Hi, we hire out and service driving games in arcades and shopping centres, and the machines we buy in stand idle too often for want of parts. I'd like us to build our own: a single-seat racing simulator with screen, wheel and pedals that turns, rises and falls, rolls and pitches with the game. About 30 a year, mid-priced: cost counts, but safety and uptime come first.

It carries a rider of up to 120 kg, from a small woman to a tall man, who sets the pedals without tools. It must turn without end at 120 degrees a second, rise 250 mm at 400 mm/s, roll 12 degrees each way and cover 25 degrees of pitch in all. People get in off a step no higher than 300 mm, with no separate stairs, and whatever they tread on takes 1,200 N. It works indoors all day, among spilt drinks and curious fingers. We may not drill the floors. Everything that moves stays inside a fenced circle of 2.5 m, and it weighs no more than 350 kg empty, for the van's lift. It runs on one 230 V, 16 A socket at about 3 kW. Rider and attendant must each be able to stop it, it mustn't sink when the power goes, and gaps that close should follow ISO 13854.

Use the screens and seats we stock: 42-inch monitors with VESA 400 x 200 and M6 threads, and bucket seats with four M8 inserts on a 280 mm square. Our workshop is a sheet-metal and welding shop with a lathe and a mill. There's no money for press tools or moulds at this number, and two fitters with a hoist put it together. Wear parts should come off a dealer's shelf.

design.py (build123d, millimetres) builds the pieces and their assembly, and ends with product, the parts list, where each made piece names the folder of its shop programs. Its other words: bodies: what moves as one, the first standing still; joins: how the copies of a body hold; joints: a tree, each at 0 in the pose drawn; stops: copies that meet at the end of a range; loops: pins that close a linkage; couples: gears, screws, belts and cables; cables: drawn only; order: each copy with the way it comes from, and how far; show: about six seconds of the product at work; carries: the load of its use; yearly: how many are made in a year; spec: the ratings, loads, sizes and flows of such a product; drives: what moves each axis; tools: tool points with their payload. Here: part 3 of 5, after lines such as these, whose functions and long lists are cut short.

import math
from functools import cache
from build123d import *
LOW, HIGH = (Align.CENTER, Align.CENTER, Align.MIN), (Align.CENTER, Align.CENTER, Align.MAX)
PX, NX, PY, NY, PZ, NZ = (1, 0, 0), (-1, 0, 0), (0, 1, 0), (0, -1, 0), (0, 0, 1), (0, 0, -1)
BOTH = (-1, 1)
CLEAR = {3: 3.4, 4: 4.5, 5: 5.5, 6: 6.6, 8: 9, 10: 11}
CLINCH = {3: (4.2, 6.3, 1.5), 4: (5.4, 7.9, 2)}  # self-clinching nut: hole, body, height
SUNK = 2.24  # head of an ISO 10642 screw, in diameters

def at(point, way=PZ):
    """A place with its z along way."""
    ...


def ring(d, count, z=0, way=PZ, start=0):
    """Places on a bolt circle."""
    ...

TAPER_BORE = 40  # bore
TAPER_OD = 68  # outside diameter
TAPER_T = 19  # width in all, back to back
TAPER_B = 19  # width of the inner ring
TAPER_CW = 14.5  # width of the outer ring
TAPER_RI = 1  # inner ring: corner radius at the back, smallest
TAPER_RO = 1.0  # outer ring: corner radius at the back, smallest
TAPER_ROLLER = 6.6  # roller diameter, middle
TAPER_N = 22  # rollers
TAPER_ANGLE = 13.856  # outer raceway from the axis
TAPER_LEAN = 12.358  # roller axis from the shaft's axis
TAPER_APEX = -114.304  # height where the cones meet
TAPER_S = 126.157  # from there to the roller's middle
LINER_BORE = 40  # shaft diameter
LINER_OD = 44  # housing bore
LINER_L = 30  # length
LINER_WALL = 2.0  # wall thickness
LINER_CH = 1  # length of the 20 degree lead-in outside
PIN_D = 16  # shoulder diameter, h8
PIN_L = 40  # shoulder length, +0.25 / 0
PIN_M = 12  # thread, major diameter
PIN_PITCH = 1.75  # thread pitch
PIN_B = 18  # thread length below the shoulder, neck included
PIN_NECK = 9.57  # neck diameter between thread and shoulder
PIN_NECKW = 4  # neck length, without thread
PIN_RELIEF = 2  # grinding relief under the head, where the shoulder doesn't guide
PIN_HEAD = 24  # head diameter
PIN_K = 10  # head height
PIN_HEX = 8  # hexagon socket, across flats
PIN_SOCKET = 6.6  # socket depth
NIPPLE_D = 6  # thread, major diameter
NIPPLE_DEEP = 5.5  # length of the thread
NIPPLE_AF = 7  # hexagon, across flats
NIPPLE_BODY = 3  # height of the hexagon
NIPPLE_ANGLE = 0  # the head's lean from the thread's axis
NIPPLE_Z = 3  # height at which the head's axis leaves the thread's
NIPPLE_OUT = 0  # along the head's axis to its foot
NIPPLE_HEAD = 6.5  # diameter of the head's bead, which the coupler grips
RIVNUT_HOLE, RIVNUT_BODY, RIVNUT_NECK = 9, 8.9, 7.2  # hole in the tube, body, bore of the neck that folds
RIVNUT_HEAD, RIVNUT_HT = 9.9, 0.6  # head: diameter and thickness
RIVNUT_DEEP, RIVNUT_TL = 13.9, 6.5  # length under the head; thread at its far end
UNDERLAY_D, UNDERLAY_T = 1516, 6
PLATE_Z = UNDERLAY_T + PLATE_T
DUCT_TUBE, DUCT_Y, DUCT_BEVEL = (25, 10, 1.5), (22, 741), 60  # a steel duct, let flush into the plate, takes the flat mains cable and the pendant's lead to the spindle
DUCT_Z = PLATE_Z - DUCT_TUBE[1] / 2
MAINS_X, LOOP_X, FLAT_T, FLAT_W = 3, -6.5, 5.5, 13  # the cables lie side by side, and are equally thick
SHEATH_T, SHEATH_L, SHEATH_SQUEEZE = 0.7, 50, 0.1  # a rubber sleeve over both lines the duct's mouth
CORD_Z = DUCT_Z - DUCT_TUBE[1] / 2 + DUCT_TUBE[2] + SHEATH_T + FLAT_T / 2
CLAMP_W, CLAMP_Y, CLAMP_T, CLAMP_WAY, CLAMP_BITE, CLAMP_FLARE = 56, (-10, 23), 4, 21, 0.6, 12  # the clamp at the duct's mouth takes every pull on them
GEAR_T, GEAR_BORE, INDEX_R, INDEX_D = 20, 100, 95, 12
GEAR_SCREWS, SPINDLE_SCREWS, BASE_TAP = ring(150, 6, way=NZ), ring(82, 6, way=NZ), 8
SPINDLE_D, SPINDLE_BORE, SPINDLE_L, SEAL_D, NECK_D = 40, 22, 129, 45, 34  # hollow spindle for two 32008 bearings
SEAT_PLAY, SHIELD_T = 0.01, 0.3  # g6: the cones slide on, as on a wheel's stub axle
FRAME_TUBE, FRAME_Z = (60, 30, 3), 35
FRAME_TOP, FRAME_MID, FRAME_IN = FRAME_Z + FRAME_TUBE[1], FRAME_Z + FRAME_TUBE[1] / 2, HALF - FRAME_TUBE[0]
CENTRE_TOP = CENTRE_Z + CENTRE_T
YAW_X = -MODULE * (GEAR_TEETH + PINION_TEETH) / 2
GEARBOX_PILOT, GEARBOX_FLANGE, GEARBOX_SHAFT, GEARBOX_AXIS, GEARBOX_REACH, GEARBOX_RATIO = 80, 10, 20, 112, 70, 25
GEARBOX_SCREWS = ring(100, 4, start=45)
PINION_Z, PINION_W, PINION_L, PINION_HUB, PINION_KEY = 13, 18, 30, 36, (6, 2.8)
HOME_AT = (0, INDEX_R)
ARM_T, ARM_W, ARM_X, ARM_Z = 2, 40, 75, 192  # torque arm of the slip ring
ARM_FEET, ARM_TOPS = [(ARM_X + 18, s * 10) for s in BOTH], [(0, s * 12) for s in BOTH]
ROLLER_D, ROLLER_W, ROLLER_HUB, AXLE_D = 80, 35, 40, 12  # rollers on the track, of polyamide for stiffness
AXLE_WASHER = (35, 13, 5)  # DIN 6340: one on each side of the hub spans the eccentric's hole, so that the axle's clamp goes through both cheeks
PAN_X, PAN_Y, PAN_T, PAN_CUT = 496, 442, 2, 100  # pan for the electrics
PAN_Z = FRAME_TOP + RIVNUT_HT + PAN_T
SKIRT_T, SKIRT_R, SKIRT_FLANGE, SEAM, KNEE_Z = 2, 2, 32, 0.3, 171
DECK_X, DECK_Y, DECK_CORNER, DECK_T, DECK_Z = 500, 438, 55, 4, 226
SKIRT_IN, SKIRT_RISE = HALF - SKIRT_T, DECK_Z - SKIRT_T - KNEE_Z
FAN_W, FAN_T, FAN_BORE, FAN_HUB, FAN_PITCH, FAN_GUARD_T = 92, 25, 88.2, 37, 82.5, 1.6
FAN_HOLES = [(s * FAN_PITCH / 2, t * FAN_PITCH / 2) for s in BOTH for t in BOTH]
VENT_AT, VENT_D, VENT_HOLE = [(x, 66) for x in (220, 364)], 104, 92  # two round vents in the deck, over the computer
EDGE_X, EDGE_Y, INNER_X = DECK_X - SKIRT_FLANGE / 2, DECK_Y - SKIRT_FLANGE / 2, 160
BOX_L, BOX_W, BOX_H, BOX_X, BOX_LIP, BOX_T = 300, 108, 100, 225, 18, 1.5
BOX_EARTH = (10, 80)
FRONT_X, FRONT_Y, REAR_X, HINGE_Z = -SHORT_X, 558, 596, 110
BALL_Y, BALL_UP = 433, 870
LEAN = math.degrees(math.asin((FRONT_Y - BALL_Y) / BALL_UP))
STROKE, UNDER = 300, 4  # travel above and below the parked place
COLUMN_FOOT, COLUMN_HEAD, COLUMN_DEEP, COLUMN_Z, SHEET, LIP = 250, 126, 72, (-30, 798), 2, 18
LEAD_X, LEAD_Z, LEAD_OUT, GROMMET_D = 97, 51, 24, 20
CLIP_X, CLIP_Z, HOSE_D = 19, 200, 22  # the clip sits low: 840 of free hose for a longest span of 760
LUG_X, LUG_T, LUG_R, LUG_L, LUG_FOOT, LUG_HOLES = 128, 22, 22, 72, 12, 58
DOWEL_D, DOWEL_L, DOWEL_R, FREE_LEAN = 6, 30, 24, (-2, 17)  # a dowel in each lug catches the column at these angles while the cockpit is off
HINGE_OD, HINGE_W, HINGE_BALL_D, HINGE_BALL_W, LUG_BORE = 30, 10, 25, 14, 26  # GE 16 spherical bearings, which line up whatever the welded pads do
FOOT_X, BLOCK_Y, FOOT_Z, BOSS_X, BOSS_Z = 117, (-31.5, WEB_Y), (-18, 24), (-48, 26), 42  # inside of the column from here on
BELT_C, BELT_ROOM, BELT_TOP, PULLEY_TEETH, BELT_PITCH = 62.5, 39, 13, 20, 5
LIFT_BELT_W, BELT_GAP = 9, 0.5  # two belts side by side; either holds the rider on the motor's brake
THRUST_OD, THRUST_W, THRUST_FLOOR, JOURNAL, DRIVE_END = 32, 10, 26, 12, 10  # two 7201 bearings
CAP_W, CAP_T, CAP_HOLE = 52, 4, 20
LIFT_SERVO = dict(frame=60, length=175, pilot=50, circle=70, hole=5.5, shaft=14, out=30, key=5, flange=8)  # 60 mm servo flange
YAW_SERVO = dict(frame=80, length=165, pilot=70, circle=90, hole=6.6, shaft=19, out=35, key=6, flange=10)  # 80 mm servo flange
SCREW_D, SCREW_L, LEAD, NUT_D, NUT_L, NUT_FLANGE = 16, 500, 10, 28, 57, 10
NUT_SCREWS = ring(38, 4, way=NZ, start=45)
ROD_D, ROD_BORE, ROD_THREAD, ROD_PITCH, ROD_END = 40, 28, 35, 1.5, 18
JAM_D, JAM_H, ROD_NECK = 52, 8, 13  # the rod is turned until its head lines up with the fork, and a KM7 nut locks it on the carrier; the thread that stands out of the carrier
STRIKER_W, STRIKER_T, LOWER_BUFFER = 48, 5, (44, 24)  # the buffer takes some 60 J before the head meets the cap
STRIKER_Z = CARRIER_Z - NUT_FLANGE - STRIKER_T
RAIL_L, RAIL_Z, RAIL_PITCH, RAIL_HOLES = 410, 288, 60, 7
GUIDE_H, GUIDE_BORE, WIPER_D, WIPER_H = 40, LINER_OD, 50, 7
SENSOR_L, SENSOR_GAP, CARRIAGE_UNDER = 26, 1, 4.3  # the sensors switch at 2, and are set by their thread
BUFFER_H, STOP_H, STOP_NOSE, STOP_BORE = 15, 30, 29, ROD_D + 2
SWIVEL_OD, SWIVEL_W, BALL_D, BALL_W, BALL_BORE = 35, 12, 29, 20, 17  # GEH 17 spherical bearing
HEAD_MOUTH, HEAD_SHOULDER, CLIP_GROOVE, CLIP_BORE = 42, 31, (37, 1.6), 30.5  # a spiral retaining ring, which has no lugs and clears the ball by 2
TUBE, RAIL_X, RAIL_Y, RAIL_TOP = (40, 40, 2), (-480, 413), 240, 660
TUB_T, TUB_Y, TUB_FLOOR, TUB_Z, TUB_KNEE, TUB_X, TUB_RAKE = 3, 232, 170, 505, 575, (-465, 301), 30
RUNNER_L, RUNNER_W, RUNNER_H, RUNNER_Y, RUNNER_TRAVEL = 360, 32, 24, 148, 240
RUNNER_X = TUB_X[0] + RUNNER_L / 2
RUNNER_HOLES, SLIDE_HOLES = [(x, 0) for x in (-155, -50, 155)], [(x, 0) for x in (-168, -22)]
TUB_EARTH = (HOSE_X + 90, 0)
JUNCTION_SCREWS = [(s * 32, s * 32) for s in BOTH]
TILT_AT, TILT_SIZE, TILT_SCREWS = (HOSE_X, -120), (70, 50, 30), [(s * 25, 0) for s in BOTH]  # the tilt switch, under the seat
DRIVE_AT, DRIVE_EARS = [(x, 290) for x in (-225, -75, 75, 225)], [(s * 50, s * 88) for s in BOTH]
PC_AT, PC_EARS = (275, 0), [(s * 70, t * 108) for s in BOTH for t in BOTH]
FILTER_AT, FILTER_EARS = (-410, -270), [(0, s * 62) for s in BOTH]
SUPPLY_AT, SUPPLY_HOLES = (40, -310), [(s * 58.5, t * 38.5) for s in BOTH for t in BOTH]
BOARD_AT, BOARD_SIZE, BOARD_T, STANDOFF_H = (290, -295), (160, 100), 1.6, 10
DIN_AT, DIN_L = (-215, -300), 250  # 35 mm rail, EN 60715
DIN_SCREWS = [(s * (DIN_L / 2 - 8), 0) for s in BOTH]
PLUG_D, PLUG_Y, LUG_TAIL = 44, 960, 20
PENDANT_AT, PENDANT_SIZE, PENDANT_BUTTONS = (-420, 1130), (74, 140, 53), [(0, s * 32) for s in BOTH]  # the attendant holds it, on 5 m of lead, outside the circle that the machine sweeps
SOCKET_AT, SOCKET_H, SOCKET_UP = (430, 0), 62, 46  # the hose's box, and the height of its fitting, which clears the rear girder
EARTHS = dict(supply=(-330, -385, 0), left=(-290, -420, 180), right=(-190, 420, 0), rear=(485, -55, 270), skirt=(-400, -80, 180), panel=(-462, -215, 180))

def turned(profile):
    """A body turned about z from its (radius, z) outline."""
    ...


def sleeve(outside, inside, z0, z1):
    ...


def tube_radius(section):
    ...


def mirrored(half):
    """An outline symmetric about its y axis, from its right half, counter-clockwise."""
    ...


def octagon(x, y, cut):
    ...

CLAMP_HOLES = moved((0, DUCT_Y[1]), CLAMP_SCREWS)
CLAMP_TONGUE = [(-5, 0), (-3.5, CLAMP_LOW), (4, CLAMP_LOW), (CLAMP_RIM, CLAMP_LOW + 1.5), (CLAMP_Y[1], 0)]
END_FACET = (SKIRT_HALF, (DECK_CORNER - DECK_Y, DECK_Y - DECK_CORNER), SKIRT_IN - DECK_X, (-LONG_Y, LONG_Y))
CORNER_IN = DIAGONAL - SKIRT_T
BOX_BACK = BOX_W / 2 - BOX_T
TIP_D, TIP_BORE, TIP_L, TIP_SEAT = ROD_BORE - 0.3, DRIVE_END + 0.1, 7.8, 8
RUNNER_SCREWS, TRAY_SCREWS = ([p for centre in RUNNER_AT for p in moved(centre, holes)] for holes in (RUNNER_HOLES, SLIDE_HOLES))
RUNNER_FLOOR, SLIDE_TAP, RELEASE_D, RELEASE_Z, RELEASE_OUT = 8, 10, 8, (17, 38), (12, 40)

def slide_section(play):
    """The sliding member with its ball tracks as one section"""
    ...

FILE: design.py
def make_runner():
    with BuildPart() as runner:
        Box(RUNNER_L, RUNNER_W, RUNNER_H - 4, align=LOW)
        extrude(slide_section(0.04), amount=RUNNER_L / 2, both=True, mode=Mode.SUBTRACT)
        with Locations(*RUNNER_HOLES):
            Cylinder(3, RUNNER_FLOOR, align=LOW, mode=Mode.SUBTRACT)
    return runner.part


def make_runner_slides():
    """The moving halves of both runners, and the bar between them, which is lifted to free their latches. It is cranked up out of the channels, and passes 14 over the fixed halves."""
    end = RUNNER_L / 2
    with BuildPart() as slides:
        for side in BOTH:
            extrude(Pos(0, side * RUNNER_Y, 0) * slide_section(0), amount=end, both=True)
        with Locations(*[(x - RUNNER_X, y, RUNNER_H) for x, y in TRAY_SCREWS]):
            Cylinder(3, SLIDE_TAP, align=HIGH, mode=Mode.SUBTRACT)
        leg = [(end, RELEASE_Z[0]), *[(end + out, z) for out, z in zip(RELEASE_OUT, RELEASE_Z)]]
        with BuildLine():
            FilletPolyline(*[(x, -s * RUNNER_Y, z) for s in (1, -1) for x, z in leg[::s]], radius=16)
        with BuildSketch(Plane.YZ.offset(end)):
            with Locations((-RUNNER_Y, RELEASE_Z[0])):
                Circle(RELEASE_D / 2)
        sweep()
    return slides.part


# ================================================================ Bought: drives and bearings
def key(width, r, high, z0, z1):
    """The parallel key of a shaft, on +x."""
    return Pos(0, -width / 2, z0) * Box(r + high, width, z1 - z0, align=Align.MIN, mode=Mode.PRIVATE)


def servo_leads(size):
    """Where the power and the encoder lead leave the end cap."""
    return [(-12, s * 9, size["length"] + 8) for s in (1, -1)]


def servo_case(size):
    """Flange on z = 0, shaft toward -z; stator, then brake, then encoder."""
    w, length, flange = size["frame"], size["length"], size["flange"]
    with BuildPart() as case:
        with BuildSketch():
            RectangleRounded(w, w, 4)
        extrude(amount=flange)
        with BuildSketch(Plane.XY.offset(flange)):
            Polygon(*octagon(w / 2, w / 2, 0.31 * w), align=None)
        extrude(amount=0.6 * length - flange)
        with BuildSketch(Plane.XY.offset(0.6 * length)):
            Circle(w / 2 - 1.5)
        extrude(amount=0.24 * length)
        Cylinder(w / 2 - 4, length, align=LOW)
        Cylinder(size["pilot"] / 2 - 0.02, 3, align=HIGH)
        with Locations(*servo_leads(size)):
            Cylinder(6, 8, align=HIGH)
        with Locations(*ring(size["circle"], 4, start=45)):
            Hole(size["hole"] / 2)
        add(servo_spindle(size, 0.04), mode=Mode.SUBTRACT)
    return case.part


def servo_spindle(size, play):
    r, drum, length = size["shaft"] / 2 + play, size["frame"] / 4 + 10 * play, size["length"]
    return turned([(0, -size["out"]), (r - 0.5, -size["out"]), (r, 0.5 - size["out"]), (r, 20 - play), (drum, 20 - play), (drum, 0.55 * length + play), (r, 0.55 * length + play), (r, 0.9 * length + play), (0, 0.9 * length + play)])


def servo_rotor(size):
    with BuildPart() as rotor:
        add(servo_spindle(size, 0))
        add(key(size["key"], size["shaft"] / 2, 0.4 * size["key"], 2 - size["out"], -7))
    return rotor.part


def make_lift_servo():
    return servo_case(LIFT_SERVO)


def make_lift_rotor():
    return servo_rotor(LIFT_SERVO)


def make_yaw_servo():
    return servo_case(YAW_SERVO)


def make_yaw_rotor():
    return servo_rotor(YAW_SERVO)


GEARBOX_INPUT = Pos(-GEARBOX_REACH, 0, GEARBOX_AXIS) * Rot(0, -90, 0)  # the motor's flange
YAW_MOTOR_HOLES = ring(YAW_SERVO["circle"], 4, start=45)


def output_shaft(play):
    r = GEARBOX_SHAFT / 2 + play
    return turned([(0, -36), (r - 0.5, -36), (r, -35.5), (r, 25 - play), (28 + play, 25 - play), (28 + play, 65 + play), (r, 65 + play), (r, GEARBOX_AXIS + 10 + play), (0, GEARBOX_AXIS + 10 + play)])


def input_shaft(play):
    end = GEARBOX_SHAFT / 2 + 1 - GEARBOX_REACH - 30 * play
    return turned([(0, end), (6 + play, end), (6 + play, -42 - play), (17 + play, -42 - play), (17 + play, -6 + play), (0, -6 + play)])


def make_gearbox():
    with BuildPart() as box:
        with BuildSketch():
            RectangleRounded(90, 90, 8)
        extrude(amount=GEARBOX_FLANGE)
        Cylinder(40, GEARBOX_AXIS + 36, align=LOW)
        chamfer(box.edges().group_by(Axis.Z)[-1], 4)
        Cylinder(GEARBOX_PILOT / 2 - 0.02, 3, align=HIGH)
        with Locations(*GEARBOX_SCREWS):
            Hole(CLEAR[6] / 2)
        with Locations(GEARBOX_INPUT):
            Box(YAW_SERVO["frame"], YAW_SERVO["frame"], 15, align=HIGH)
            Cylinder(28, GEARBOX_REACH, align=HIGH)
            Cylinder(YAW_SERVO["pilot"] / 2, 4, align=HIGH, mode=Mode.SUBTRACT)
            Cylinder(14, 8, align=HIGH, mode=Mode.SUBTRACT)
            add(input_shaft(0.04), mode=Mode.SUBTRACT)
            with Locations(*YAW_MOTOR_HOLES):
                Cylinder(3, 15, align=HIGH, mode=Mode.SUBTRACT)
        add(output_shaft(0.04), mode=Mode.SUBTRACT)
    return box.part


def make_gearbox_output():
    with BuildPart() as shaft:
        add(output_shaft(0))
        add(key(PINION_KEY[0], GEARBOX_SHAFT / 2, 2.5, -34, -9))
    return shaft.part


def make_gearbox_input():
    with BuildPart() as shaft:
        add(input_shaft(0))
        Cylinder(YAW_SERVO["shaft"] / 2, YAW_SERVO["out"] + 2, align=HIGH, mode=Mode.SUBTRACT)
        add(key(YAW_SERVO["key"], YAW_SERVO["shaft"] / 2, 2.8, -YAW_SERVO["out"] - 2, 0), mode=Mode.SUBTRACT)
    return shaft.part


def make_taper_cup():
    slope = math.tan(math.radians(TAPER_ANGLE))
    with BuildPart() as ring:
        Cylinder(TAPER_OD / 2, TAPER_CW, align=(Align.CENTER, Align.CENTER, Align.MIN))
        fillet(ring.edges().filter_by(GeomType.CIRCLE).sort_by(Axis.Z)[0], TAPER_RO)
        Cone(0.04 - TAPER_APEX * slope, 0.04 + (TAPER_CW - TAPER_APEX) * slope, TAPER_CW, align=(Align.CENTER, Align.CENTER, Align.MIN), mode=Mode.SUBTRACT)
    return ring.part


def make_taper_cone():
    half = math.radians(TAPER_ANGLE - TAPER_LEAN)  # the roller's own taper
    slope = math.tan(math.radians(TAPER_LEAN) - half)
    long = 0.68 * TAPER_B
    low, high = TAPER_T - 0.87 * TAPER_B, TAPER_T - 0.19 * TAPER_B  # the raceway lies between two ribs
    r_low, r_high = (low - TAPER_APEX) * slope + 0.05, (high - TAPER_APEX) * slope + 0.05
    cage = (TAPER_BORE + TAPER_OD) / 4 + 0.2 * TAPER_ROLLER
    flare = 0.41 * TAPER_B * math.tan(math.radians(TAPER_LEAN))
    with BuildPart() as ring:
        with Locations((0, 0, (low + high) / 2)):
            Cone(cage - flare, cage + flare, 0.82 * TAPER_B)
            Cone(cage - flare - 0.12 * TAPER_ROLLER, cage + flare - 0.12 * TAPER_ROLLER, 0.82 * TAPER_B, mode=Mode.SUBTRACT)
        with Locations(*[Rot(0, 0, 360 * k / TAPER_N) * Pos(0, 0, TAPER_APEX) * Rot(0, TAPER_LEAN, 0) * Pos(0, 0, TAPER_S) for k in range(TAPER_N)]):
            Cone((TAPER_S - long / 2) * math.tan(half), (TAPER_S + long / 2) * math.tan(half), long)
        with BuildSketch(Plane.XZ):
            Polygon((TAPER_BORE / 2, TAPER_T - TAPER_B), (r_low + 0.12 * TAPER_ROLLER, TAPER_T - TAPER_B), (r_low + 0.12 * TAPER_ROLLER, low), (r_low, low), (r_high, high),
                    (r_high + 0.35 * TAPER_ROLLER, high), (r_high + 0.35 * TAPER_ROLLER, TAPER_T), (TAPER_BORE / 2, TAPER_T), align=None)
        revolve(axis=Axis.Z)
        fillet(ring.edges().filter_by(GeomType.CIRCLE).group_by(Axis.Z)[-1].sort_by(SortBy.RADIUS)[0], TAPER_RI)
    return ring.part


def make_hub_seal():
    return turned([(SEAL_D / 2, 0), (TAPER_OD / 2, 0), (TAPER_OD / 2, 7), (TAPER_OD / 2 - 2, 7), (TAPER_OD / 2 - 2, 2), (SEAL_D / 2 + 3, 2), (SEAL_D / 2 + 3, 5), (SEAL_D / 2, 5)])


def make_bearing_shield():
    """Clamped under the nut; its lip runs on the face of the upper cup."""
    r, lip = TAPER_OD / 2 - 0.8, TAPER_CW - TAPER_T + 0.05
    return turned([(SPINDLE_D / 2, 0), (r - SHIELD_T, 0), (r - SHIELD_T, lip), (r, lip), (r, SHIELD_T), (SPINDLE_D / 2, SHIELD_T)])


def make_grease_nipple():
    lean = math.radians(NIPPLE_ANGLE)
    along = (math.sin(lean), 0, math.cos(lean))
    with BuildPart() as nipple:
        Cylinder(NIPPLE_D / 2, NIPPLE_DEEP, align=(Align.CENTER, Align.CENTER, Align.MAX))
        chamfer(nipple.edges().group_by(Axis.Z)[0], 0.6)
        with BuildSketch():
            RegularPolygon(NIPPLE_AF / 2, 6, major_radius=False, rotation=30)  # a flat faces +x
        extrude(amount=NIPPLE_BODY)
        with BuildSketch(Plane(origin=(0, 0, NIPPLE_Z), x_dir=(along[2], 0, -along[0]), z_dir=(0, -1, 0))):  # half the head
            f = NIPPLE_OUT
            Polygon((0, 0), (3, 0), (3, f), (2.45, f + 1.4), (2.45, f + 2.8), (NIPPLE_HEAD / 2, f + 3.8), (NIPPLE_HEAD / 2, f + 4.9), (1.6, f + 7.5), (0, f + 7.5), align=None)
        revolve(axis=Axis((0, 0, NIPPLE_Z), along))
        with Locations(Plane(origin=(0, 0, NIPPLE_Z), x_dir=(along[2], 0, -along[0]), z_dir=along).offset(NIPPLE_OUT + 7.5)):
            Cylinder(1, 1, mode=Mode.SUBTRACT)
            with Locations((0, 0, -0.9)):
                Sphere(0.9)  # the ball that closes it
        with Locations((0, 0, -NIPPLE_DEEP)):
            Cylinder(1.25, NIPPLE_DEEP + NIPPLE_Z, align=(Align.CENTER, Align.CENTER, Align.MIN), mode=Mode.SUBTRACT)
    return nipple.part


def make_rod_nut():
    with BuildPart() as nut:
        add(turned([(ROD_THREAD / 2, 0), (22, 0), (JAM_D / 2, 2.3), (JAM_D / 2, JAM_H), (ROD_THREAD / 2, JAM_H)]))
        with PolarLocations(JAM_D / 2, 4):
            Box(4, 5, 20, mode=Mode.SUBTRACT)
    return nut.part


def make_spindle_nut():
    with BuildPart() as nut:
        add(turned([(SPINDLE_D / 2, 0), (25, 0), (29, 2.5), (29, 9), (SPINDLE_D / 2, 9)]))
        with PolarLocations(29, 4):
            Box(5, 6, 20, mode=Mode.SUBTRACT)
    return nut.part

RING_Z, RING_OUTLETS = PLATE_Z + SPINDLE_L, (42, 20)  # mains; stop and reset loops


def ring_core(play):
    return turned([(0, -13), (SPINDLE_BORE / 2 - 0.02, -13), (SPINDLE_BORE / 2 - 0.02, 0), (15 + play, 0), (15 + play, 8 - play), (20 + play, 8 - play), (20 + play, 38 + play), (0, 38 + play)])


def make_slip_ring_core():
    return ring_core(0)


def make_slip_ring():
    with BuildPart() as housing:
        add(turned([(0, 2), (28, 2), (28, ARM_Z - RING_Z), (0, ARM_Z - RING_Z)]))
        add(ring_core(0.04), mode=Mode.SUBTRACT)
        with Locations(*[at((0, -26, z), NY) for z in RING_OUTLETS]):
            Cylinder(8, 10, align=LOW)
        with Locations(*[(*p, ARM_Z - RING_Z) for p in ARM_TOPS]):
            Cylinder(2, 8, align=HIGH, mode=Mode.SUBTRACT)
    return housing.part


def make_roller():
    w = ROLLER_W / 2
    return turned([(16.04, -w), (ROLLER_D / 2 - 3, -w), (ROLLER_D / 2, 3 - w), (ROLLER_D / 2, w - 3), (ROLLER_D / 2 - 3, w), (16.04, w), (16.04, w - 8.04), (9, w - 8.04), (9, 8.04 - w), (16.04, 8.04 - w)])


def make_roller_bearings():
    h, w = ROLLER_HUB / 2, ROLLER_W / 2
    half = [(8.5, -h), (8.5, -w), (16, -w), (16, 8 - w), (8.5, 8 - w)]
    return turned([(AXLE_D / 2, -h), *half, *[(r, -z) for r, z in reversed(half)], (AXLE_D / 2, h)])


def make_thrust_inner():
    """7201: the inner ring with its balls as one ring."""
    with BuildPart() as inner:
        add(sleeve(18.4, JOURNAL, 0, THRUST_W))
        with Locations((0, 0, THRUST_W / 2)):
            Torus(11, 3)
    return inner.part


def make_thrust_outer():
    with BuildPart() as outer:
        add(sleeve(THRUST_OD, 25.6, 0, THRUST_W))
        with Locations((0, 0, THRUST_W / 2)):
            Torus(11, 3.03, mode=Mode.SUBTRACT)
    return outer.part


JOURNAL_L, LOCK_L, PULLEY_L = 22, 8, 28
SCREW_END = -JOURNAL_L - LOCK_L - PULLEY_L
KEY_W, KEY_L = 3, 20  # DIN 6885
KEY_SEAT = Pos(DRIVE_END / 2 - 1.8, 0, SCREW_END + PULLEY_L / 2) * Rot(0, 90, 0)


def make_ball_screw():
    """Its shoulder lies on z = 0; the ends are machined to order."""
    r, j, e = SCREW_D / 2, JOURNAL / 2, DRIVE_END / 2
    with BuildPart() as screw:
        add(turned([(0, SCREW_END), (e - 0.5, SCREW_END), (e, SCREW_END + 0.5), (e, -JOURNAL_L - LOCK_L), (j, -JOURNAL_L - LOCK_L), (j, 0), (r, 0), (r, SCREW_L), (e, SCREW_L), (e, SCREW_L + TIP_SEAT),
                    (4, SCREW_L + TIP_SEAT), (4, SCREW_L + TIP_SEAT + 1.05), (e, SCREW_L + TIP_SEAT + 1.05), (e, SCREW_L + TIP_SEAT + 3), (0, SCREW_L + TIP_SEAT + 3)]))
        with BuildSketch(Plane(KEY_SEAT)):
            SlotOverall(KEY_L, KEY_W)
        extrude(amount=KEY_W, mode=Mode.SUBTRACT)
    return screw.part


def make_screw_nut():
    with BuildPart() as nut:
        add(turned([(JOURNAL / 2, 0), (9, 0), (10.5, 1), (10.5, 7.6), (JOURNAL / 2, 7.6)]))
        with PolarLocations(10.5, 4):
            Box(3, 3, 20, mode=Mode.SUBTRACT)
    return nut.part


def make_key():
    with BuildPart() as feather:
        with BuildSketch():
            SlotOverall(KEY_L, KEY_W)
        extrude(amount=KEY_W)
    return feather.part


def make_ball_nut():
    with BuildPart() as nut:
        Cylinder(24, NUT_FLANGE, align=HIGH)
        Box(40, 48, NUT_FLANGE, align=HIGH, mode=Mode.INTERSECT)
        Cylinder(NUT_D / 2 - 0.01, NUT_L - NUT_FLANGE, align=LOW)
        chamfer(nut.edges().group_by(Axis.Z)[-1], 0.8)
        Hole(SCREW_D / 2 + 0.04)
        with Locations(*NUT_SCREWS, *ring(38, 2, start=90)):
            Hole(CLEAR[5] / 2)
    return nut.part


def make_e_clip():
    with BuildPart() as clip:
        add(sleeve(16, 8, 0, 1))
        with Locations((0, 8)):
            Box(6.5, 16, 4, mode=Mode.SUBTRACT)
    return clip.part


PULLEY_R, PULLEY_HUB, PULLEY_HUB_R, FLANGE_D, FLANGE_T = PULLEY_TEETH * BELT_PITCH / (2 * math.pi), 7, 11.5, 36, 1.5
BELT_MID = (PULLEY_HUB + FLANGE_T + PULLEY_L) / 2
PULLEY_SET = at((0, -PULLEY_HUB_R, PULLEY_HUB / 2), NY)


def pulley(bore, key_w, key_h):
    """HTD 5M; the hub's end lies on z = 0. It has one flange, at the hub: the two pulleys face each other, and the belts slide on over their plain ends."""
    with BuildPart() as wheel:
        Cylinder(PULLEY_HUB_R, PULLEY_HUB, align=LOW)
        with BuildSketch(Plane.XY.offset(PULLEY_HUB)):
            Circle(PULLEY_R - 0.572)
            with PolarLocations(PULLEY_R - 0.572, PULLEY_TEETH):
                SlotOverall(4.32, 3.1, mode=Mode.SUBTRACT)
        extrude(amount=PULLEY_L - PULLEY_HUB)
        with Locations((0, 0, PULLEY_HUB)):
            Cylinder(FLANGE_D / 2, FLANGE_T, align=LOW)
        Hole(bore / 2)
        add(key(key_w, bore / 2, key_h, 0, PULLEY_L), mode=Mode.SUBTRACT)
        with Locations(PULLEY_SET):
            Cylinder(2, PULLEY_HUB_R, align=HIGH, mode=Mode.SUBTRACT)
    return wheel.part


def make_motor_pulley():
    return pulley(LIFT_SERVO["shaft"], 5, 2.3)


def make_screw_pulley():
    return pulley(DRIVE_END, KEY_W, 1.4)


def make_belt():
    """Drawn by its back; its teeth, 2.1 high, point inward and slide along the pulleys' grooves"""
    with BuildPart() as belt:
        with BuildSketch():
            SlotCenterPoint((BELT_C / 2, 0), (BELT_C, 0), 2 * (PULLEY_R + 1.17))
            SlotCenterPoint((BELT_C / 2, 0), (BELT_C, 0), 2 * (PULLEY_R - 0.572), mode=Mode.SUBTRACT)
        extrude(amount=LIFT_BELT_W / 2, both=True)
    return belt.part


def rail_section(play):
    w, n = 7.5 + play, 5.5 + play
    with BuildSketch(Plane.YZ) as section:
        Polygon(*mirrored([(w, -play), (w, 6.75), (n, 8.7), (n, 10.2), (w, 12), (w, 14.25 + play), (w - 0.75, 15 + play)]), align=None)
    return section.sketch


RAIL_SEAT, CARRIAGE_H = 9.7, 24  # height of the rail's screw seats and of the carriage's top


def make_guide_rail():
    with BuildPart() as rail:
        extrude(rail_section(0), amount=RAIL_L / 2, both=True)
        with Locations((0, 0, 15)):
            with GridLocations(RAIL_PITCH, 1, RAIL_HOLES, 1):
                CounterBoreHole(2.25, 3.75, 15 - RAIL_SEAT)
    return rail.part


def make_carriage():
    with BuildPart() as carriage:
        with Locations((0, 0, CARRIAGE_H)):
            Box(39.4, 32, CARRIAGE_H - CARRIAGE_UNDER, align=HIGH)
            Box(39.4, 47, 8.9, align=HIGH)
            with GridLocations(30, 38, 2, 2):
                Cylinder(2.5, 8.9, align=HIGH, mode=Mode.SUBTRACT)
        with Locations((0, 0, CARRIAGE_UNDER)):
            Box(61.4, 31, 18.7, align=LOW)
        extrude(rail_section(0.04), amount=40, both=True, mode=Mode.SUBTRACT)
    return carriage.part


def spherical_race(outside, width, sphere):
    with BuildPart() as race:
        Cylinder(outside / 2, width)
        Sphere(sphere / 2 + 0.03, mode=Mode.SUBTRACT)
    return race.part


def spherical_ball(sphere, width, bore):
    with BuildPart() as ball:
        Sphere(sphere / 2)
        Box(sphere, sphere, width, mode=Mode.INTERSECT)
        Hole(bore / 2)
    return ball.part


def make_swivel_race():
    return spherical_race(SWIVEL_OD, SWIVEL_W, BALL_D)


def make_swivel_ball():
    return spherical_ball(BALL_D, BALL_W, BALL_BORE)


def make_circlip():
    """Two turns of flat wire, wound into the groove one after the other; drawn as one turn"""
    with BuildPart() as clip:
        add(sleeve(CLIP_GROOVE[0], CLIP_BORE, 0, 1.5))
        with Locations((0, 18)):
            Box(6, 12, 4, mode=Mode.SUBTRACT)
    return clip.part


def make_hinge_race():
    return spherical_race(HINGE_OD, HINGE_W, HINGE_BALL_D)


def make_hinge_ball():
    return spherical_ball(HINGE_BALL_D, HINGE_BALL_W, PIN_D)


def make_axle_washer():
    outside, bore, t = AXLE_WASHER
    return sleeve(outside, bore, 0, t)


def make_shim():
    return sleeve(18, JOURNAL, 0, JOURNAL_L - 2 * THRUST_W)


def make_rod_bush():
    lead = LINER_CH * math.tan(math.radians(20))
    with BuildPart() as bush:
        Cylinder(LINER_OD / 2, LINER_L, align=(Align.CENTER, Align.CENTER, Align.MIN))
        chamfer(bush.edges().filter_by(GeomType.CIRCLE), LINER_CH, lead, reference=bush.faces().filter_by(GeomType.CYLINDER)[0])
        Cylinder(LINER_BORE / 2, 3 * LINER_L, mode=Mode.SUBTRACT)
        chamfer(bush.edges().filter_by(GeomType.CIRCLE).filter_by(lambda e: abs(e.radius - LINER_BORE / 2) < 0.01), 0.2 * LINER_WALL)
        with Locations((0, -LINER_OD / 2, 0)):
            Box(0.1 + 0.008 * LINER_OD, LINER_OD, 3 * LINER_L, mode=Mode.SUBTRACT)  # the joint
    return bush.part


def make_wiper():
    return turned([(ROD_D / 2 + 2, 0), (WIPER_D / 2, 0), (WIPER_D / 2, WIPER_H), (ROD_D / 2, WIPER_H), (ROD_D / 2, WIPER_H - 1.5)])


def make_lower_buffer():
    return sleeve(*LOWER_BUFFER, 0, STRIKER_Z - UNDER - BOSS_Z - CAP_T)


def make_upper_buffer():
    return sleeve(JAM_D, STOP_BORE, -BUFFER_H, 0)


def make_grommet():
    r = GROMMET_D / 2
    return turned([(7.5, -2), (r + 1.5, -2), (r + 1.5, 0), (r, 0), (r, SHEET), (r + 1.5, SHEET), (r + 1.5, SHEET + 2), (7.5, SHEET + 2)])


def make_hose_clip():
    """The hose runs along y; the stud stands at the origin."""
    r = HOSE_D / 2
    with BuildPart() as clip:
        with BuildSketch(Plane.XZ):
            with Locations((-CLIP_X, r + 2)):
                Circle(r + 2)
            with Locations((-CLIP_X, 0)):
                Rectangle(CLIP_X + 6, 2, align=Align.MIN)
            with Locations((-CLIP_X, r + 2)):
                Circle(r + 0.2, mode=Mode.SUBTRACT)
        extrude(amount=6, both=True)
        Hole(CLEAR[5] / 2, 3)
    return clip.part


def tube_plug(section):
    w, h, wall = section
    with BuildPart() as plug:
        with BuildSketch():
            RectangleRounded(w, h, tube_radius(section))
        extrude(amount=4)
        chamfer(plug.edges().group_by(Axis.Z)[-1], 1.5)
        with BuildSketch():
            RectangleRounded(w - 2 * wall, h - 2 * wall, 3)
            RectangleRounded(w - 2 * wall - 4, h - 2 * wall - 4, 2, mode=Mode.SUBTRACT)
        extrude(amount=-12)
    return plug.part


def make_tube_plug():
    return tube_plug(TUBE)


def make_mast_plug():
    return tube_plug(FRAME_TUBE)


def make_deck_vent():
    """A flat grille over a membrane that passes air and sheds water; drawn as one piece"""
    r, spigot = VENT_D / 2, VENT_HOLE / 2 - 0.2
    with BuildPart() as vent:
        add(turned([(0, -7), (spigot - 1, -7), (spigot, -6), (spigot, 0), (r, 0), (r - 2, 1.5), (0, 1.5)]))
        with BuildSketch(Plane.XY.offset(1.5)):
            for outer in range(42, 8, -6):
                Circle(outer)
                Circle(outer - 3, mode=Mode.SUBTRACT)
            with PolarLocations(spigot / 2, 6):
                Rectangle(spigot, 3, mode=Mode.SUBTRACT)
        extrude(amount=-5, mode=Mode.SUBTRACT)
    return vent.part


# ================================================================ Bought: electrics
EAR_T = 2


def cased(size, ears, sockets):
    """A unit in a sheet case, screwed down by ears, with its plugs on top."""
    with BuildPart() as unit:
        Box(*size, align=LOW)
        fillet(unit.edges().filter_by(Axis.Z), 3)
        if ears:
            with Locations(*ears):
                Box(24, 20, EAR_T, align=LOW)
                Hole(CLEAR[4] / 2, EAR_T)
        with Locations(*[(*p, size[2]) for p in sockets]):
            Box(20, 12, 10, align=LOW)
    return unit.part


DRIVE_SIZE, DRIVE_PLUGS = (130, 160, 50), dict(mains=(-42, -62), control=(42, -62), motor=(-30, 62), encoder=(30, 62))
PC_SIZE, PC_PLUGS = (190, 200, 60), dict(mains=(-70, -80), board=(0, -80), video=(70, 30), usb=(70, -30), button=(-70, -30), socket=(-70, 30))
FILTER_SIZE, FILTER_PLUGS = (56, 108, 45), dict(line=(0, -36), load=(0, 36))
SUPPLY_SIZE, SUPPLY_PLUGS = (159, 97, 30), dict(mains=(-68, -30), relay=(-68, 0), board=(-68, 30))


def make_servo_drive():
    with BuildPart() as drive:
        add(cased(DRIVE_SIZE, DRIVE_EARS, DRIVE_PLUGS.values()))
        with Locations((0, 0, DRIVE_SIZE[2])):
            with GridLocations(0, 12, 1, 7):
                Box(110, 6, 8, mode=Mode.SUBTRACT)  # cooling ribs
    return drive.part


def make_computer():
    return cased(PC_SIZE, PC_EARS, PC_PLUGS.values())


def make_mains_filter():
    return cased(FILTER_SIZE, FILTER_EARS, FILTER_PLUGS.values())


def make_power_supply():
    with BuildPart() as supply:
        add(cased(SUPPLY_SIZE, (), SUPPLY_PLUGS.values()))
        with Locations(*SUPPLY_HOLES):
            Cylinder(1.5, 3, align=LOW, mode=Mode.SUBTRACT)
        with Locations((10, 0, SUPPLY_SIZE[2])):
            with GridLocations(12, 0, 9, 1):
                Box(5, 76, 2, mode=Mode.SUBTRACT)
    return supply.part


def din_section():
    with BuildSketch(Plane.YZ) as section:
        Polygon(*mirrored([(13.5, 0), (13.5, 6.5), (17.5, 6.5), (17.5, 7.5), (12.5, 7.5), (12.5, 1)]), align=None)
    return section.sketch


def make_din_rail():
    with BuildPart() as rail:
        extrude(din_section(), amount=DIN_L / 2, both=True)
        with Locations(*DIN_SCREWS):
            Hole(CLEAR[4] / 2)
    return rail.part


DIN_TERMINALS = 52  # height of the terminals' shoulders


def din_unit(width, length, height):
    """Two sprung claws snap under the lips of the rail; wires enter its two shoulders from above."""
    claw = [(15, 7.5), (15, 30), (17.5, 30), (17.5, 6.5), (16.9, 6.5), (17.9, 3.5), (18.7, 3.5), (18.7, 30), (20.2, 30), (20.2, 7.5)]
    with BuildPart() as unit:
        with BuildSketch(Plane.YZ):
            Polygon(*mirrored([*claw, (length / 2, 7.5), (length / 2, DIN_TERMINALS), (22, DIN_TERMINALS), (22, height)]), align=None)
        extrude(amount=width / 2, both=True)
    return unit.part


def make_current_transducer():
    return din_unit(22.5, 76, 66)


def make_terminal_block():
    return din_unit(42, 76, 56)


def make_contactor():
    return din_unit(45, 78, 80)


def make_safety_relay():
    return din_unit(22.5, 98, 84)


def make_fan():
    """It draws at z = 0. Its corners are closed, for through bolts; frame and rotor are drawn as one"""
    with BuildPart() as fan:
        with BuildSketch():
            RectangleRounded(FAN_W, FAN_W, 4)
            Circle(FAN_BORE / 2, mode=Mode.SUBTRACT)
            with Locations(*FAN_HOLES):
                Circle(2.15, mode=Mode.SUBTRACT)
        extrude(amount=FAN_T)
        with BuildSketch(Plane.XY.offset(3)):
            Circle(FAN_HUB / 2)
            with PolarLocations(29, 7):
                Rectangle(26, 6, rotation=25)
        extrude(amount=FAN_T - 7)
        with BuildSketch(Plane.XY.offset(FAN_T)):  # the motor's struts
            Circle(FAN_HUB / 2)
            for angle in (45, -45):
                Rectangle(FAN_W, 4, rotation=angle)
        extrude(amount=-4)
    return fan.part


def make_fan_guard():
    with BuildPart() as guard:
        with BuildSketch():
            for r in (43, 35, 27, 19, 11):
                Circle(r)
                Circle(r - FAN_GUARD_T, mode=Mode.SUBTRACT)
            for angle in (45, -45):
                Rectangle(2 * math.hypot(*FAN_HOLES[0]), 3, rotation=angle)
            with Locations(*FAN_HOLES):
                Circle(4)
                Circle(CLEAR[4] / 2, mode=Mode.SUBTRACT)
        extrude(amount=FAN_GUARD_T)
    return guard.part


JUNCTION_H, GLAND_L = 40, 14


def make_junction_box():
    """On the tub's floor; the hose's fitting points down."""
    with BuildPart() as box:
        Box(84, 84, JUNCTION_H, align=LOW)
        fillet(box.edges().filter_by(Axis.Z), 6)
        Cylinder(14, 20, align=HIGH)
        with Locations(*[at((-40, s * 30, 8), NX) for s in BOTH]):
            Cylinder(7, 2 + GLAND_L, align=LOW)  # glands of the monitor's cables
        with Locations(*JUNCTION_SCREWS):
            Cylinder(2, 10, align=LOW, mode=Mode.SUBTRACT)
    return box.part


def make_hose_box():
    """On the pan; the hose's fitting points to the rear."""
    with BuildPart() as box:
        Box(84, 84, SOCKET_H, align=LOW)
        fillet(box.edges().filter_by(Axis.Z), 6)
        with Locations(at((42, 0, SOCKET_UP), PX)):
            Cylinder(14, 10, align=LOW)
        with Locations(*JUNCTION_SCREWS):
            Cylinder(2, 10, align=LOW, mode=Mode.SUBTRACT)
    return box.part


def make_tilt_switch():
    """On the tub's floor; its lead leaves at +y."""
    with BuildPart() as switch:
        Box(*TILT_SIZE, align=LOW)
        fillet(switch.edges().filter_by(Axis.Z), 5)
        with Locations(at((0, TILT_SIZE[1] / 2, TILT_SIZE[2] / 2), PY)):
            Cylinder(7, GLAND_L, align=LOW)
        with Locations(*TILT_SCREWS):
            Cylinder(2, 10, align=LOW, mode=Mode.SUBTRACT)
    return switch.part


def make_mains_plug():
    """CEE 7/7, with the residual current breaker in its body; the cord leaves at z = 0."""
    with BuildPart() as plug:
        add(turned([(0, 0), (6, 0), (8, 18), (PLUG_D / 2, 30), (PLUG_D / 2, 84), (18.5, 84), (18.5, 102), (0, 102)]))
        with Locations(*[(s * 9.5, 0, 102) for s in BOTH]):
            Cylinder(2.4, 19, align=LOW)
    return plug.part


def make_earth_lug():
    with BuildPart() as lug:
        with BuildSketch():
            Circle(5)
            Rectangle(LUG_TAIL, 4, align=(Align.MIN, Align.CENTER))
            Circle(2.65, mode=Mode.SUBTRACT)
        extrude(amount=1)
        with Locations(at((LUG_TAIL, 0, 3), PX)):
            Cylinder(2.8, 9, align=HIGH)
    return lug.part


def make_cord_grip():
    """Squeezed into the spindle's bore, round the mains cable and the pendant's lead."""
    with BuildPart() as grip:
        with BuildSketch():
            Circle(SPINDLE_BORE / 2 + 0.3)
            SlotOverall(FLAT_W + FLAT_T + 0.3, FLAT_T + 0.1, mode=Mode.SUBTRACT)
        extrude(amount=20)
    return grip.part


def clamped_cords(wall):
    """Both cables with a wall round them, as the clamp's tongue dents them."""
    with BuildPart() as cords:
        with BuildSketch(Plane.XZ):
            with Locations((0, CORD_Z - PLATE_Z)):
                SlotOverall(FLAT_W + FLAT_T + 0.5 + 2 * wall, FLAT_T + 2 * wall)
        extrude(amount=SHEATH_L / 2, both=True)
        with BuildSketch(Plane.YZ):
            with Locations((0, wall - SHEATH_T + SHEATH_SQUEEZE)):
                Polygon(*CLAMP_TONGUE, align=None)
        extrude(amount=CLAMP_WAY / 2, both=True, mode=Mode.SUBTRACT)
    return cords.part


def make_cord_sleeve():
    """Stretched flat over both cables; origin as the clamp's."""
    with BuildPart() as sheath:
        add(clamped_cords(SHEATH_T))
        add(clamped_cords(0), mode=Mode.SUBTRACT)
    return sheath.part


def make_sensor():
    """Its sensing face lies on z = 0."""
    return turned([(0, 0), (4, 0), (4, SENSOR_L - 2), (3, SENSOR_L), (0, SENSOR_L)])


def make_stop_button():
    return turned([(0, -13), (11, -13), (11, 0), (14.75, 0), (14.75, 11), (9, 11), (9, 20), (20, 20), (20, 30), (16, 36), (8, 39), (0, 39)])


def make_push_button():
    return turned([(0, -13), (11, -13), (11, 0), (14.75, 0), (14.75, 9), (12, 11), (12, 10), (0, 10)])


def make_usb_socket():
    with BuildPart() as socket:
        add(turned([(0, -13), (11, -13), (11, 0), (14.75, 0), (14, 3), (0, 3)]))
        with Locations((0, 0, 3)):
            Box(12.5, 5.1, 9, align=HIGH, mode=Mode.SUBTRACT)  # USB A
    return socket.part


def make_socket_nut():
    return sleeve(29, 22, -8, 0)


def make_pendant():
    """The lead enters at -y."""
    with BuildPart() as box:
        Box(*PENDANT_SIZE, align=LOW)
        fillet(box.edges().filter_by(Axis.Z), 10)
        fillet(box.edges().group_by(Axis.Z)[-1], 4)
        with Locations(at((0, -PENDANT_SIZE[1] / 2, 14), NY)):
            Cylinder(9, GLAND_L, align=LOW)
        with Locations(*[(*p, PENDANT_SIZE[2]) for p in PENDANT_BUTTONS]):
            Cylinder(11, 13, align=HIGH, mode=Mode.SUBTRACT)
    return box.part


def make_switch_knob():
    with BuildPart() as knob:
        add(turned([(0, -13), (11, -13), (11, 0), (24, 0), (24, 5), (14.5, 5), (14.5, 10), (0, 10)]))
        with BuildSketch(Plane.XY.offset(10)):
            SlotOverall(34, 8, rotation=90)
        extrude(amount=15)
    return knob.part


CONTACTS_L = 45


def make_contacts():
    """Screws onto the barrel from behind the panel."""
    with BuildPart() as contacts:
        Cylinder(14.5, 16, align=HIGH)
        with Locations((0, 0, -16)):
            Box(30, 30, CONTACTS_L - 16, align=HIGH)
        Cylinder(11, 13, align=HIGH, mode=Mode.SUBTRACT)
    return contacts.part


# ================================================================ Bought: fasteners
CAP_HEAD = {3: (5.5, 2.5), 4: (7, 3), 5: (8.5, 4), 6: (10, 5), 8: (13, 6), 10: (16, 8), 12: (18, 10)}  # head and key
BUTTON_HEAD = {3: (5.7, 1.65, 2), 4: (7.6, 2.2, 2.5), 5: (9.5, 2.75, 3), 6: (10.5, 3.3, 4), 8: (14, 4.4, 5), 10: (17.5, 5.5, 6)}
NUT_AF = {4: 7, 5: 8, 8: 13, 12: 18}


def socketed(profile, across, deep):
    with BuildPart() as screw:
        add(turned(profile))
        with BuildSketch(Plane.XY.offset(profile[-1][1])):
            RegularPolygon(across / 2, 6, major_radius=False)
        extrude(amount=-deep, mode=Mode.SUBTRACT)
    return screw.part


def shank(d, length):
    c = min(0.12 * d, 0.6)
    return [(0, -length), (d / 2 - c, -length), (d / 2, c - length)]


def hexagon_nut(d, high, collar=0):
    with BuildPart() as nut:
        with BuildSketch():
            RegularPolygon(NUT_AF[d] / 2, 6, major_radius=False)
        extrude(amount=high)
        if collar:
            Cylinder(0.47 * NUT_AF[d], high + collar, align=LOW)
        Hole(d / 2)
    return nut.part


def hexagon_screw(d, length):
    with BuildPart() as screw:
        with BuildSketch():
            RegularPolygon(NUT_AF[d] / 2, 6, major_radius=False)
        extrude(amount=0.7 * d)
        add(turned([*shank(d, length), (d / 2, 0), (0, 0)]))
    return screw.part


@cache
def standard(name):
    """A standard fastener by its name, such as ISO4762 M4x12."""
    kind, size = name.split()
    d, length = (*map(float, size[1:].split("x")), 0)[:2]
    r = d / 2
    if kind == "ISO4762":
        head, across = CAP_HEAD[d]
        return socketed([*shank(d, length), (r, 0), (head / 2, 0), (head / 2, 0.9 * d), (0.45 * head, d), (0, d)], across, 0.55 * d)
    if kind == "ISO7380":
        head, high, across = BUTTON_HEAD[d]
        return socketed([*shank(d, length), (r, 0), (head / 2, 0), (head / 2, 0.15 * high), (0.45 * head, 0.4 * high), (0.34 * head, 0.78 * high), (0.21 * head, high), (0, high)], across, 0.55 * high)
    if kind == "ISO10642":
        return socketed([*shank(d, length), (r, r - SUNK * r), (SUNK * r, 0), (0, 0)], d - 2, 0.44 * d)
    if kind == "ISO4026":
        return socketed([*shank(d, length), (r, 0), (0, 0)], r, 0.4 * length)
    if kind == "ISO4017":
        return hexagon_screw(d, length)
    if kind == "ISO10511":
        return hexagon_nut(d, *{4: (3.2, 1.8), 5: (4.7, 1.5), 12: (10.8, 3.6)}[d])
    if kind == "ISO4035":
        return hexagon_nut(d, r)
    if kind == "ISO7089":
        return sleeve(2 * d, {5: 5.3, 8: 8.4}[d], 0, 0.2 * d)
    if kind == "CLINCH":
        hole, body, high = CLINCH[d]
        return turned([(r, -0.9), (hole / 2, -0.9), (hole / 2, 0), (body / 2, 0), (body / 2, high), (r, high)])
    if kind == "STUD":
        return turned([(0, 0), (r, 0), (r, length - 0.6), (r - 0.6, length), (0, length)])
    return sleeve(4.2, d, 0, length)  # self-clinching standoff


def make_dowel():
    with BuildPart() as dowel:
        Cylinder(DOWEL_D / 2, DOWEL_L, align=LOW)
        chamfer(dowel.edges().filter_by(GeomType.CIRCLE), 0.6)
    return dowel.part


def make_rivet_nut():
    """Drawn before it is set, without its knurl"""
    body, neck, start = RIVNUT_BODY / 2, RIVNUT_NECK / 2, RIVNUT_TL - RIVNUT_DEEP
    return turned([(3, -RIVNUT_DEEP), (body - 0.4, -RIVNUT_DEEP), (body, 0.4 - RIVNUT_DEEP), (body, 0), (RIVNUT_HEAD / 2, 0), (RIVNUT_HEAD / 2, RIVNUT_HT), (neck, RIVNUT_HT), (neck, start), (3, start)])


def make_hinge_pin():
    down = (Align.CENTER, Align.CENTER, Align.MAX)
    with BuildPart() as screw:
        with Locations((0, 0, PIN_L + PIN_K)):
            Cylinder(PIN_HEAD / 2, PIN_K, align=down)
        chamfer(screw.edges().group_by(Axis.Z)[-1], 0.04 * PIN_HEAD)
        with BuildSketch(Plane.XY.offset(PIN_L + PIN_K)):
            RegularPolygon(PIN_HEX / 2, 6, major_radius=False)
        extrude(amount=-PIN_SOCKET, mode=Mode.SUBTRACT)
        with Locations((0, 0, PIN_L)):
            Cylinder(0.47 * PIN_D, PIN_RELIEF, align=down)
        with Locations((0, 0, PIN_L - PIN_RELIEF)):
            Cylinder(PIN_D / 2, PIN_L - PIN_RELIEF, align=down)  # the ground shoulder
        chamfer(screw.edges().group_by(Axis.Z)[0], 0.03 * PIN_D)
        Cylinder(PIN_NECK / 2, PIN_NECKW, align=down)
        with Locations((0, 0, -PIN_NECKW)):
            Cylinder(PIN_M / 2, PIN_B - PIN_NECKW, align=down)  # the thread, at its major diameter
        chamfer(screw.edges().group_by(Axis.Z)[0], 0.6 * PIN_PITCH)
    return screw.part


# ================================================================ Where each copy sits, on which body, and in which order it goes in
PLACES, BODIES, JOINS, JOINTS, COUPLES, STOPS, LOOPS, DRIVES, CABLES = {}, {}, [], [], [], [], [], [], []
KINDS = {"ISO4762": "Cap screw", "ISO7380": "Button screw", "ISO10642": "Countersunk screw", "ISO4026": "Set screw", "ISO10511": "Lock nut", "ISO4035": "Thin nut", "ISO7089": "Washer",
         "ISO4017": "Hexagon screw", "STUD": "Stud", "STANDOFF": "Standoff", "CLINCH": "Clinch nut"}
FASTENERS = {}  # screws and set screws without a lock nut, the hinge pins and the joint heads go in with medium thread locker


def xyz(v):
    return [round(c, 4) + 0.0 for c in Vector(v)]


def spot(place, *point):
    return xyz((place * Pos(point or (0, 0, 0))).position)


def heading(place, way=PZ):
    return xyz((place * Pos(way)).position - place.position)


def on(place, spots, z=0):
    """Places at the spots (x, y) of a face."""
    return [place * Pos(*p, z) for p in spots]


def raised(place, holes, z=0):
    return [place * p * Pos(0, 0, z) for p in holes]


def put(name, body, *places):
    """Sets copies of a piece on a body, and gives their names."""
    known = PLACES.setdefault(name, [])
    names = [f"{name}-{len(known) + k + 1}" for k in range(len(places))]
    known.extend(places)
    BODIES.setdefault(body, []).extend(names)
    return names


def place_of(copy):
    name, number = copy.rsplit("-", 1)
    return PLACES[name][int(number) - 1]


def step(copies, way=PZ, travel=60):
    return [{"put": copies, "from": xyz(way), "travel": travel}]


def each(copies, travel=60, way=PZ):
    """Steps that bring the copies in along their own axes, those of one direction together."""
    ways = {}
    for copy in copies:
        ways.setdefault(tuple(heading(place_of(copy), way)), []).append(copy)
    return [s for direction, names in ways.items() for s in step(names, direction, travel)]


def first(copies):
    return [{"put": copies}]


def group(name, steps):
    return [{"group": name, "steps": steps}]


def fastener(size, body, places):
    kind, thread = size.split()
    FASTENERS[f"{KINDS[kind]} {thread}"] = size
    return put(f"{KINDS[kind]} {thread}", body, *places)


def screws(size, body, places, travel=None):
    return each(fastener(size, body, places), travel or float(size.split("x")[-1]) + 2)


def join(how, these, those):
    JOINS.extend([a, b, how] for a in these for b in those)


def pair(how, these, those):
    JOINS.extend([a, b, how] for a, b in zip(these, those))


def clinched(size, body, sheet, places):
    """Nuts, studs or standoffs pressed into a sheet."""
    copies = fastener(size, body, places)
    join("press", copies, sheet)
    return each(copies, *((3, PZ) if size.startswith("CLINCH") else (float(size.split("x")[-1]) + 2, NZ)))


def earthed(body, places):
    """A lug and its nut on each stud."""
    return each(put("Earth lug", body, *places), 14) + each(fastener("ISO10511 M5", body, raised(Pos(), places, 1)), 14)


def hinge(name, base, moves, place, way=PZ, **more):
    JOINTS.append({"name": name, "type": "hinge", "on": base, "moves": moves, "at": spot(place), "axis": heading(place, way), **more})


QUARTERS = [Rot(0, 0, 90 * k) for k in range(4)]
DIAGONALS = [Rot(0, 0, 45) * q for q in QUARTERS]
SEATS = dict(left=Pos(FRONT_X, -FRONT_Y, HINGE_Z), right=Pos(FRONT_X, FRONT_Y, HINGE_Z) * Rot(0, 0, 180), rear=Pos(REAR_X, 0, HINGE_Z) * Rot(0, 0, 90))
COLUMNS = {side: seat * Rot(0 if side == "rear" else -LEAN, 0, 0) for side, seat in SEATS.items()}
FORKS = {side: Pos(spot(COLUMNS[side], 0, 0, BALL_UP)) * Rot(seat.orientation) for side, seat in SEATS.items()}
LUGS = {side: [seat * q * at((-LUG_X - LUG_T, 0, 0), PX) for q in QUARTERS[::2]] for side, seat in SEATS.items()}
PLATE_TOP, PAN_TOP, PAN_UNDER = Pos(0, 0, PLATE_Z), Pos(0, 0, PAN_Z), Pos(0, 0, PAN_Z - PAN_T)
GEARBOX = Pos(YAW_X, 0, CENTRE_TOP)
YAW_MOTOR = GEARBOX * GEARBOX_INPUT
HOME = Pos(*HOME_AT, PLATE_Z + GEAR_T + SENSOR_GAP)
FACETS = {angle: Rot(0, 0, angle) * Pos(0, -(CORNER_IN if angle % 90 else SKIRT_IN), FRAME_TOP) for angle in range(0, 360, 45)}
BOX = FACETS[270] * Pos(BOX_X, 0, KNEE_Z - FRAME_TOP) * Rot(math.degrees(math.atan2(SKIRT_RISE, END_FACET[2])), 0, 0) * Pos(0, math.hypot(SKIRT_RISE, END_FACET[2]) / 2, SKIRT_T)
PANEL = BOX * Pos(0, BOX_BACK, 0) * Rot(0, 0, 180) * Rot(90, 0, 0)
BOARD = PAN_UNDER * Pos(*BOARD_AT, STANDOFF_H + PAN_T)
FLIP = Rot(180, 0, 0)
PAN_LUGS = {name: PAN_TOP * Pos(x, y) * Rot(0, 0, angle) for name, (x, y, angle) in EARTHS.items()}
PANEL_LUG = PANEL * Pos(BOX_EARTH) * Rot(0, 0, 270) * FLIP
SKIRT_LUG, TUB_LUG = Pos(-EDGE_X, EARTHS["skirt"][1], DECK_Z - SKIRT_T) * FLIP, Pos(*TUB_EARTH, TUB_Z + TUB_T) * Rot(0, 0, 180)


def floor_steps():
    plate, track = put("Floor plate", "floor", Pos(0, 0, UNDERLAY_T)), put("Track", "floor", PLATE_TOP)
    underlay, duct = put("Underlay", "floor", Pos()), put("Cord duct", "floor", Pos(0, sum(DUCT_Y) / 2, DUCT_Z) * Rot(0, 0, 90))
    join("weld", plate, track + duct)  # the duct from below, along both sides
    join("glue", plate, underlay)
    spindle, grip = put("Spindle", "floor", PLATE_TOP), put("Cord grip", "floor", PLATE_TOP * Pos(0, 0, GEAR_T))
    join("press", spindle, grip)
    reset, stop = on(Pos(PENDANT_AT), PENDANT_BUTTONS, PENDANT_SIZE[2])
    mouth = PLATE_TOP * Pos(0, DUCT_Y[1])
    return (first(plate) + step(duct, NZ) + step(track) + step(put("Cord bush", "floor", PLATE_TOP)) + step(spindle) + step(grip, travel=140) + step(put("Yaw gear", "floor", PLATE_TOP), travel=140)
            + screws("ISO7380 M8x20", "floor", raised(Pos(0, 0, UNDERLAY_T), GEAR_SCREWS + SPINDLE_SCREWS)) + step(underlay, NZ)
            + step(put("Cord sleeve", "floor", mouth), PY, SHEATH_L) + step(put("Cord clamp", "floor", mouth)) + screws("ISO10642 M4x8", "floor", on(PLATE_TOP, CLAMP_HOLES, CLAMP_T))
            + step(put("Mains plug", "floor", at((MAINS_X, PLUG_Y, PLUG_D / 2), PY)))
            + step(put("Pendant", "floor", Pos(PENDANT_AT)) + put("Reset button", "floor", reset) + put("Pendant stop", "floor", stop)))
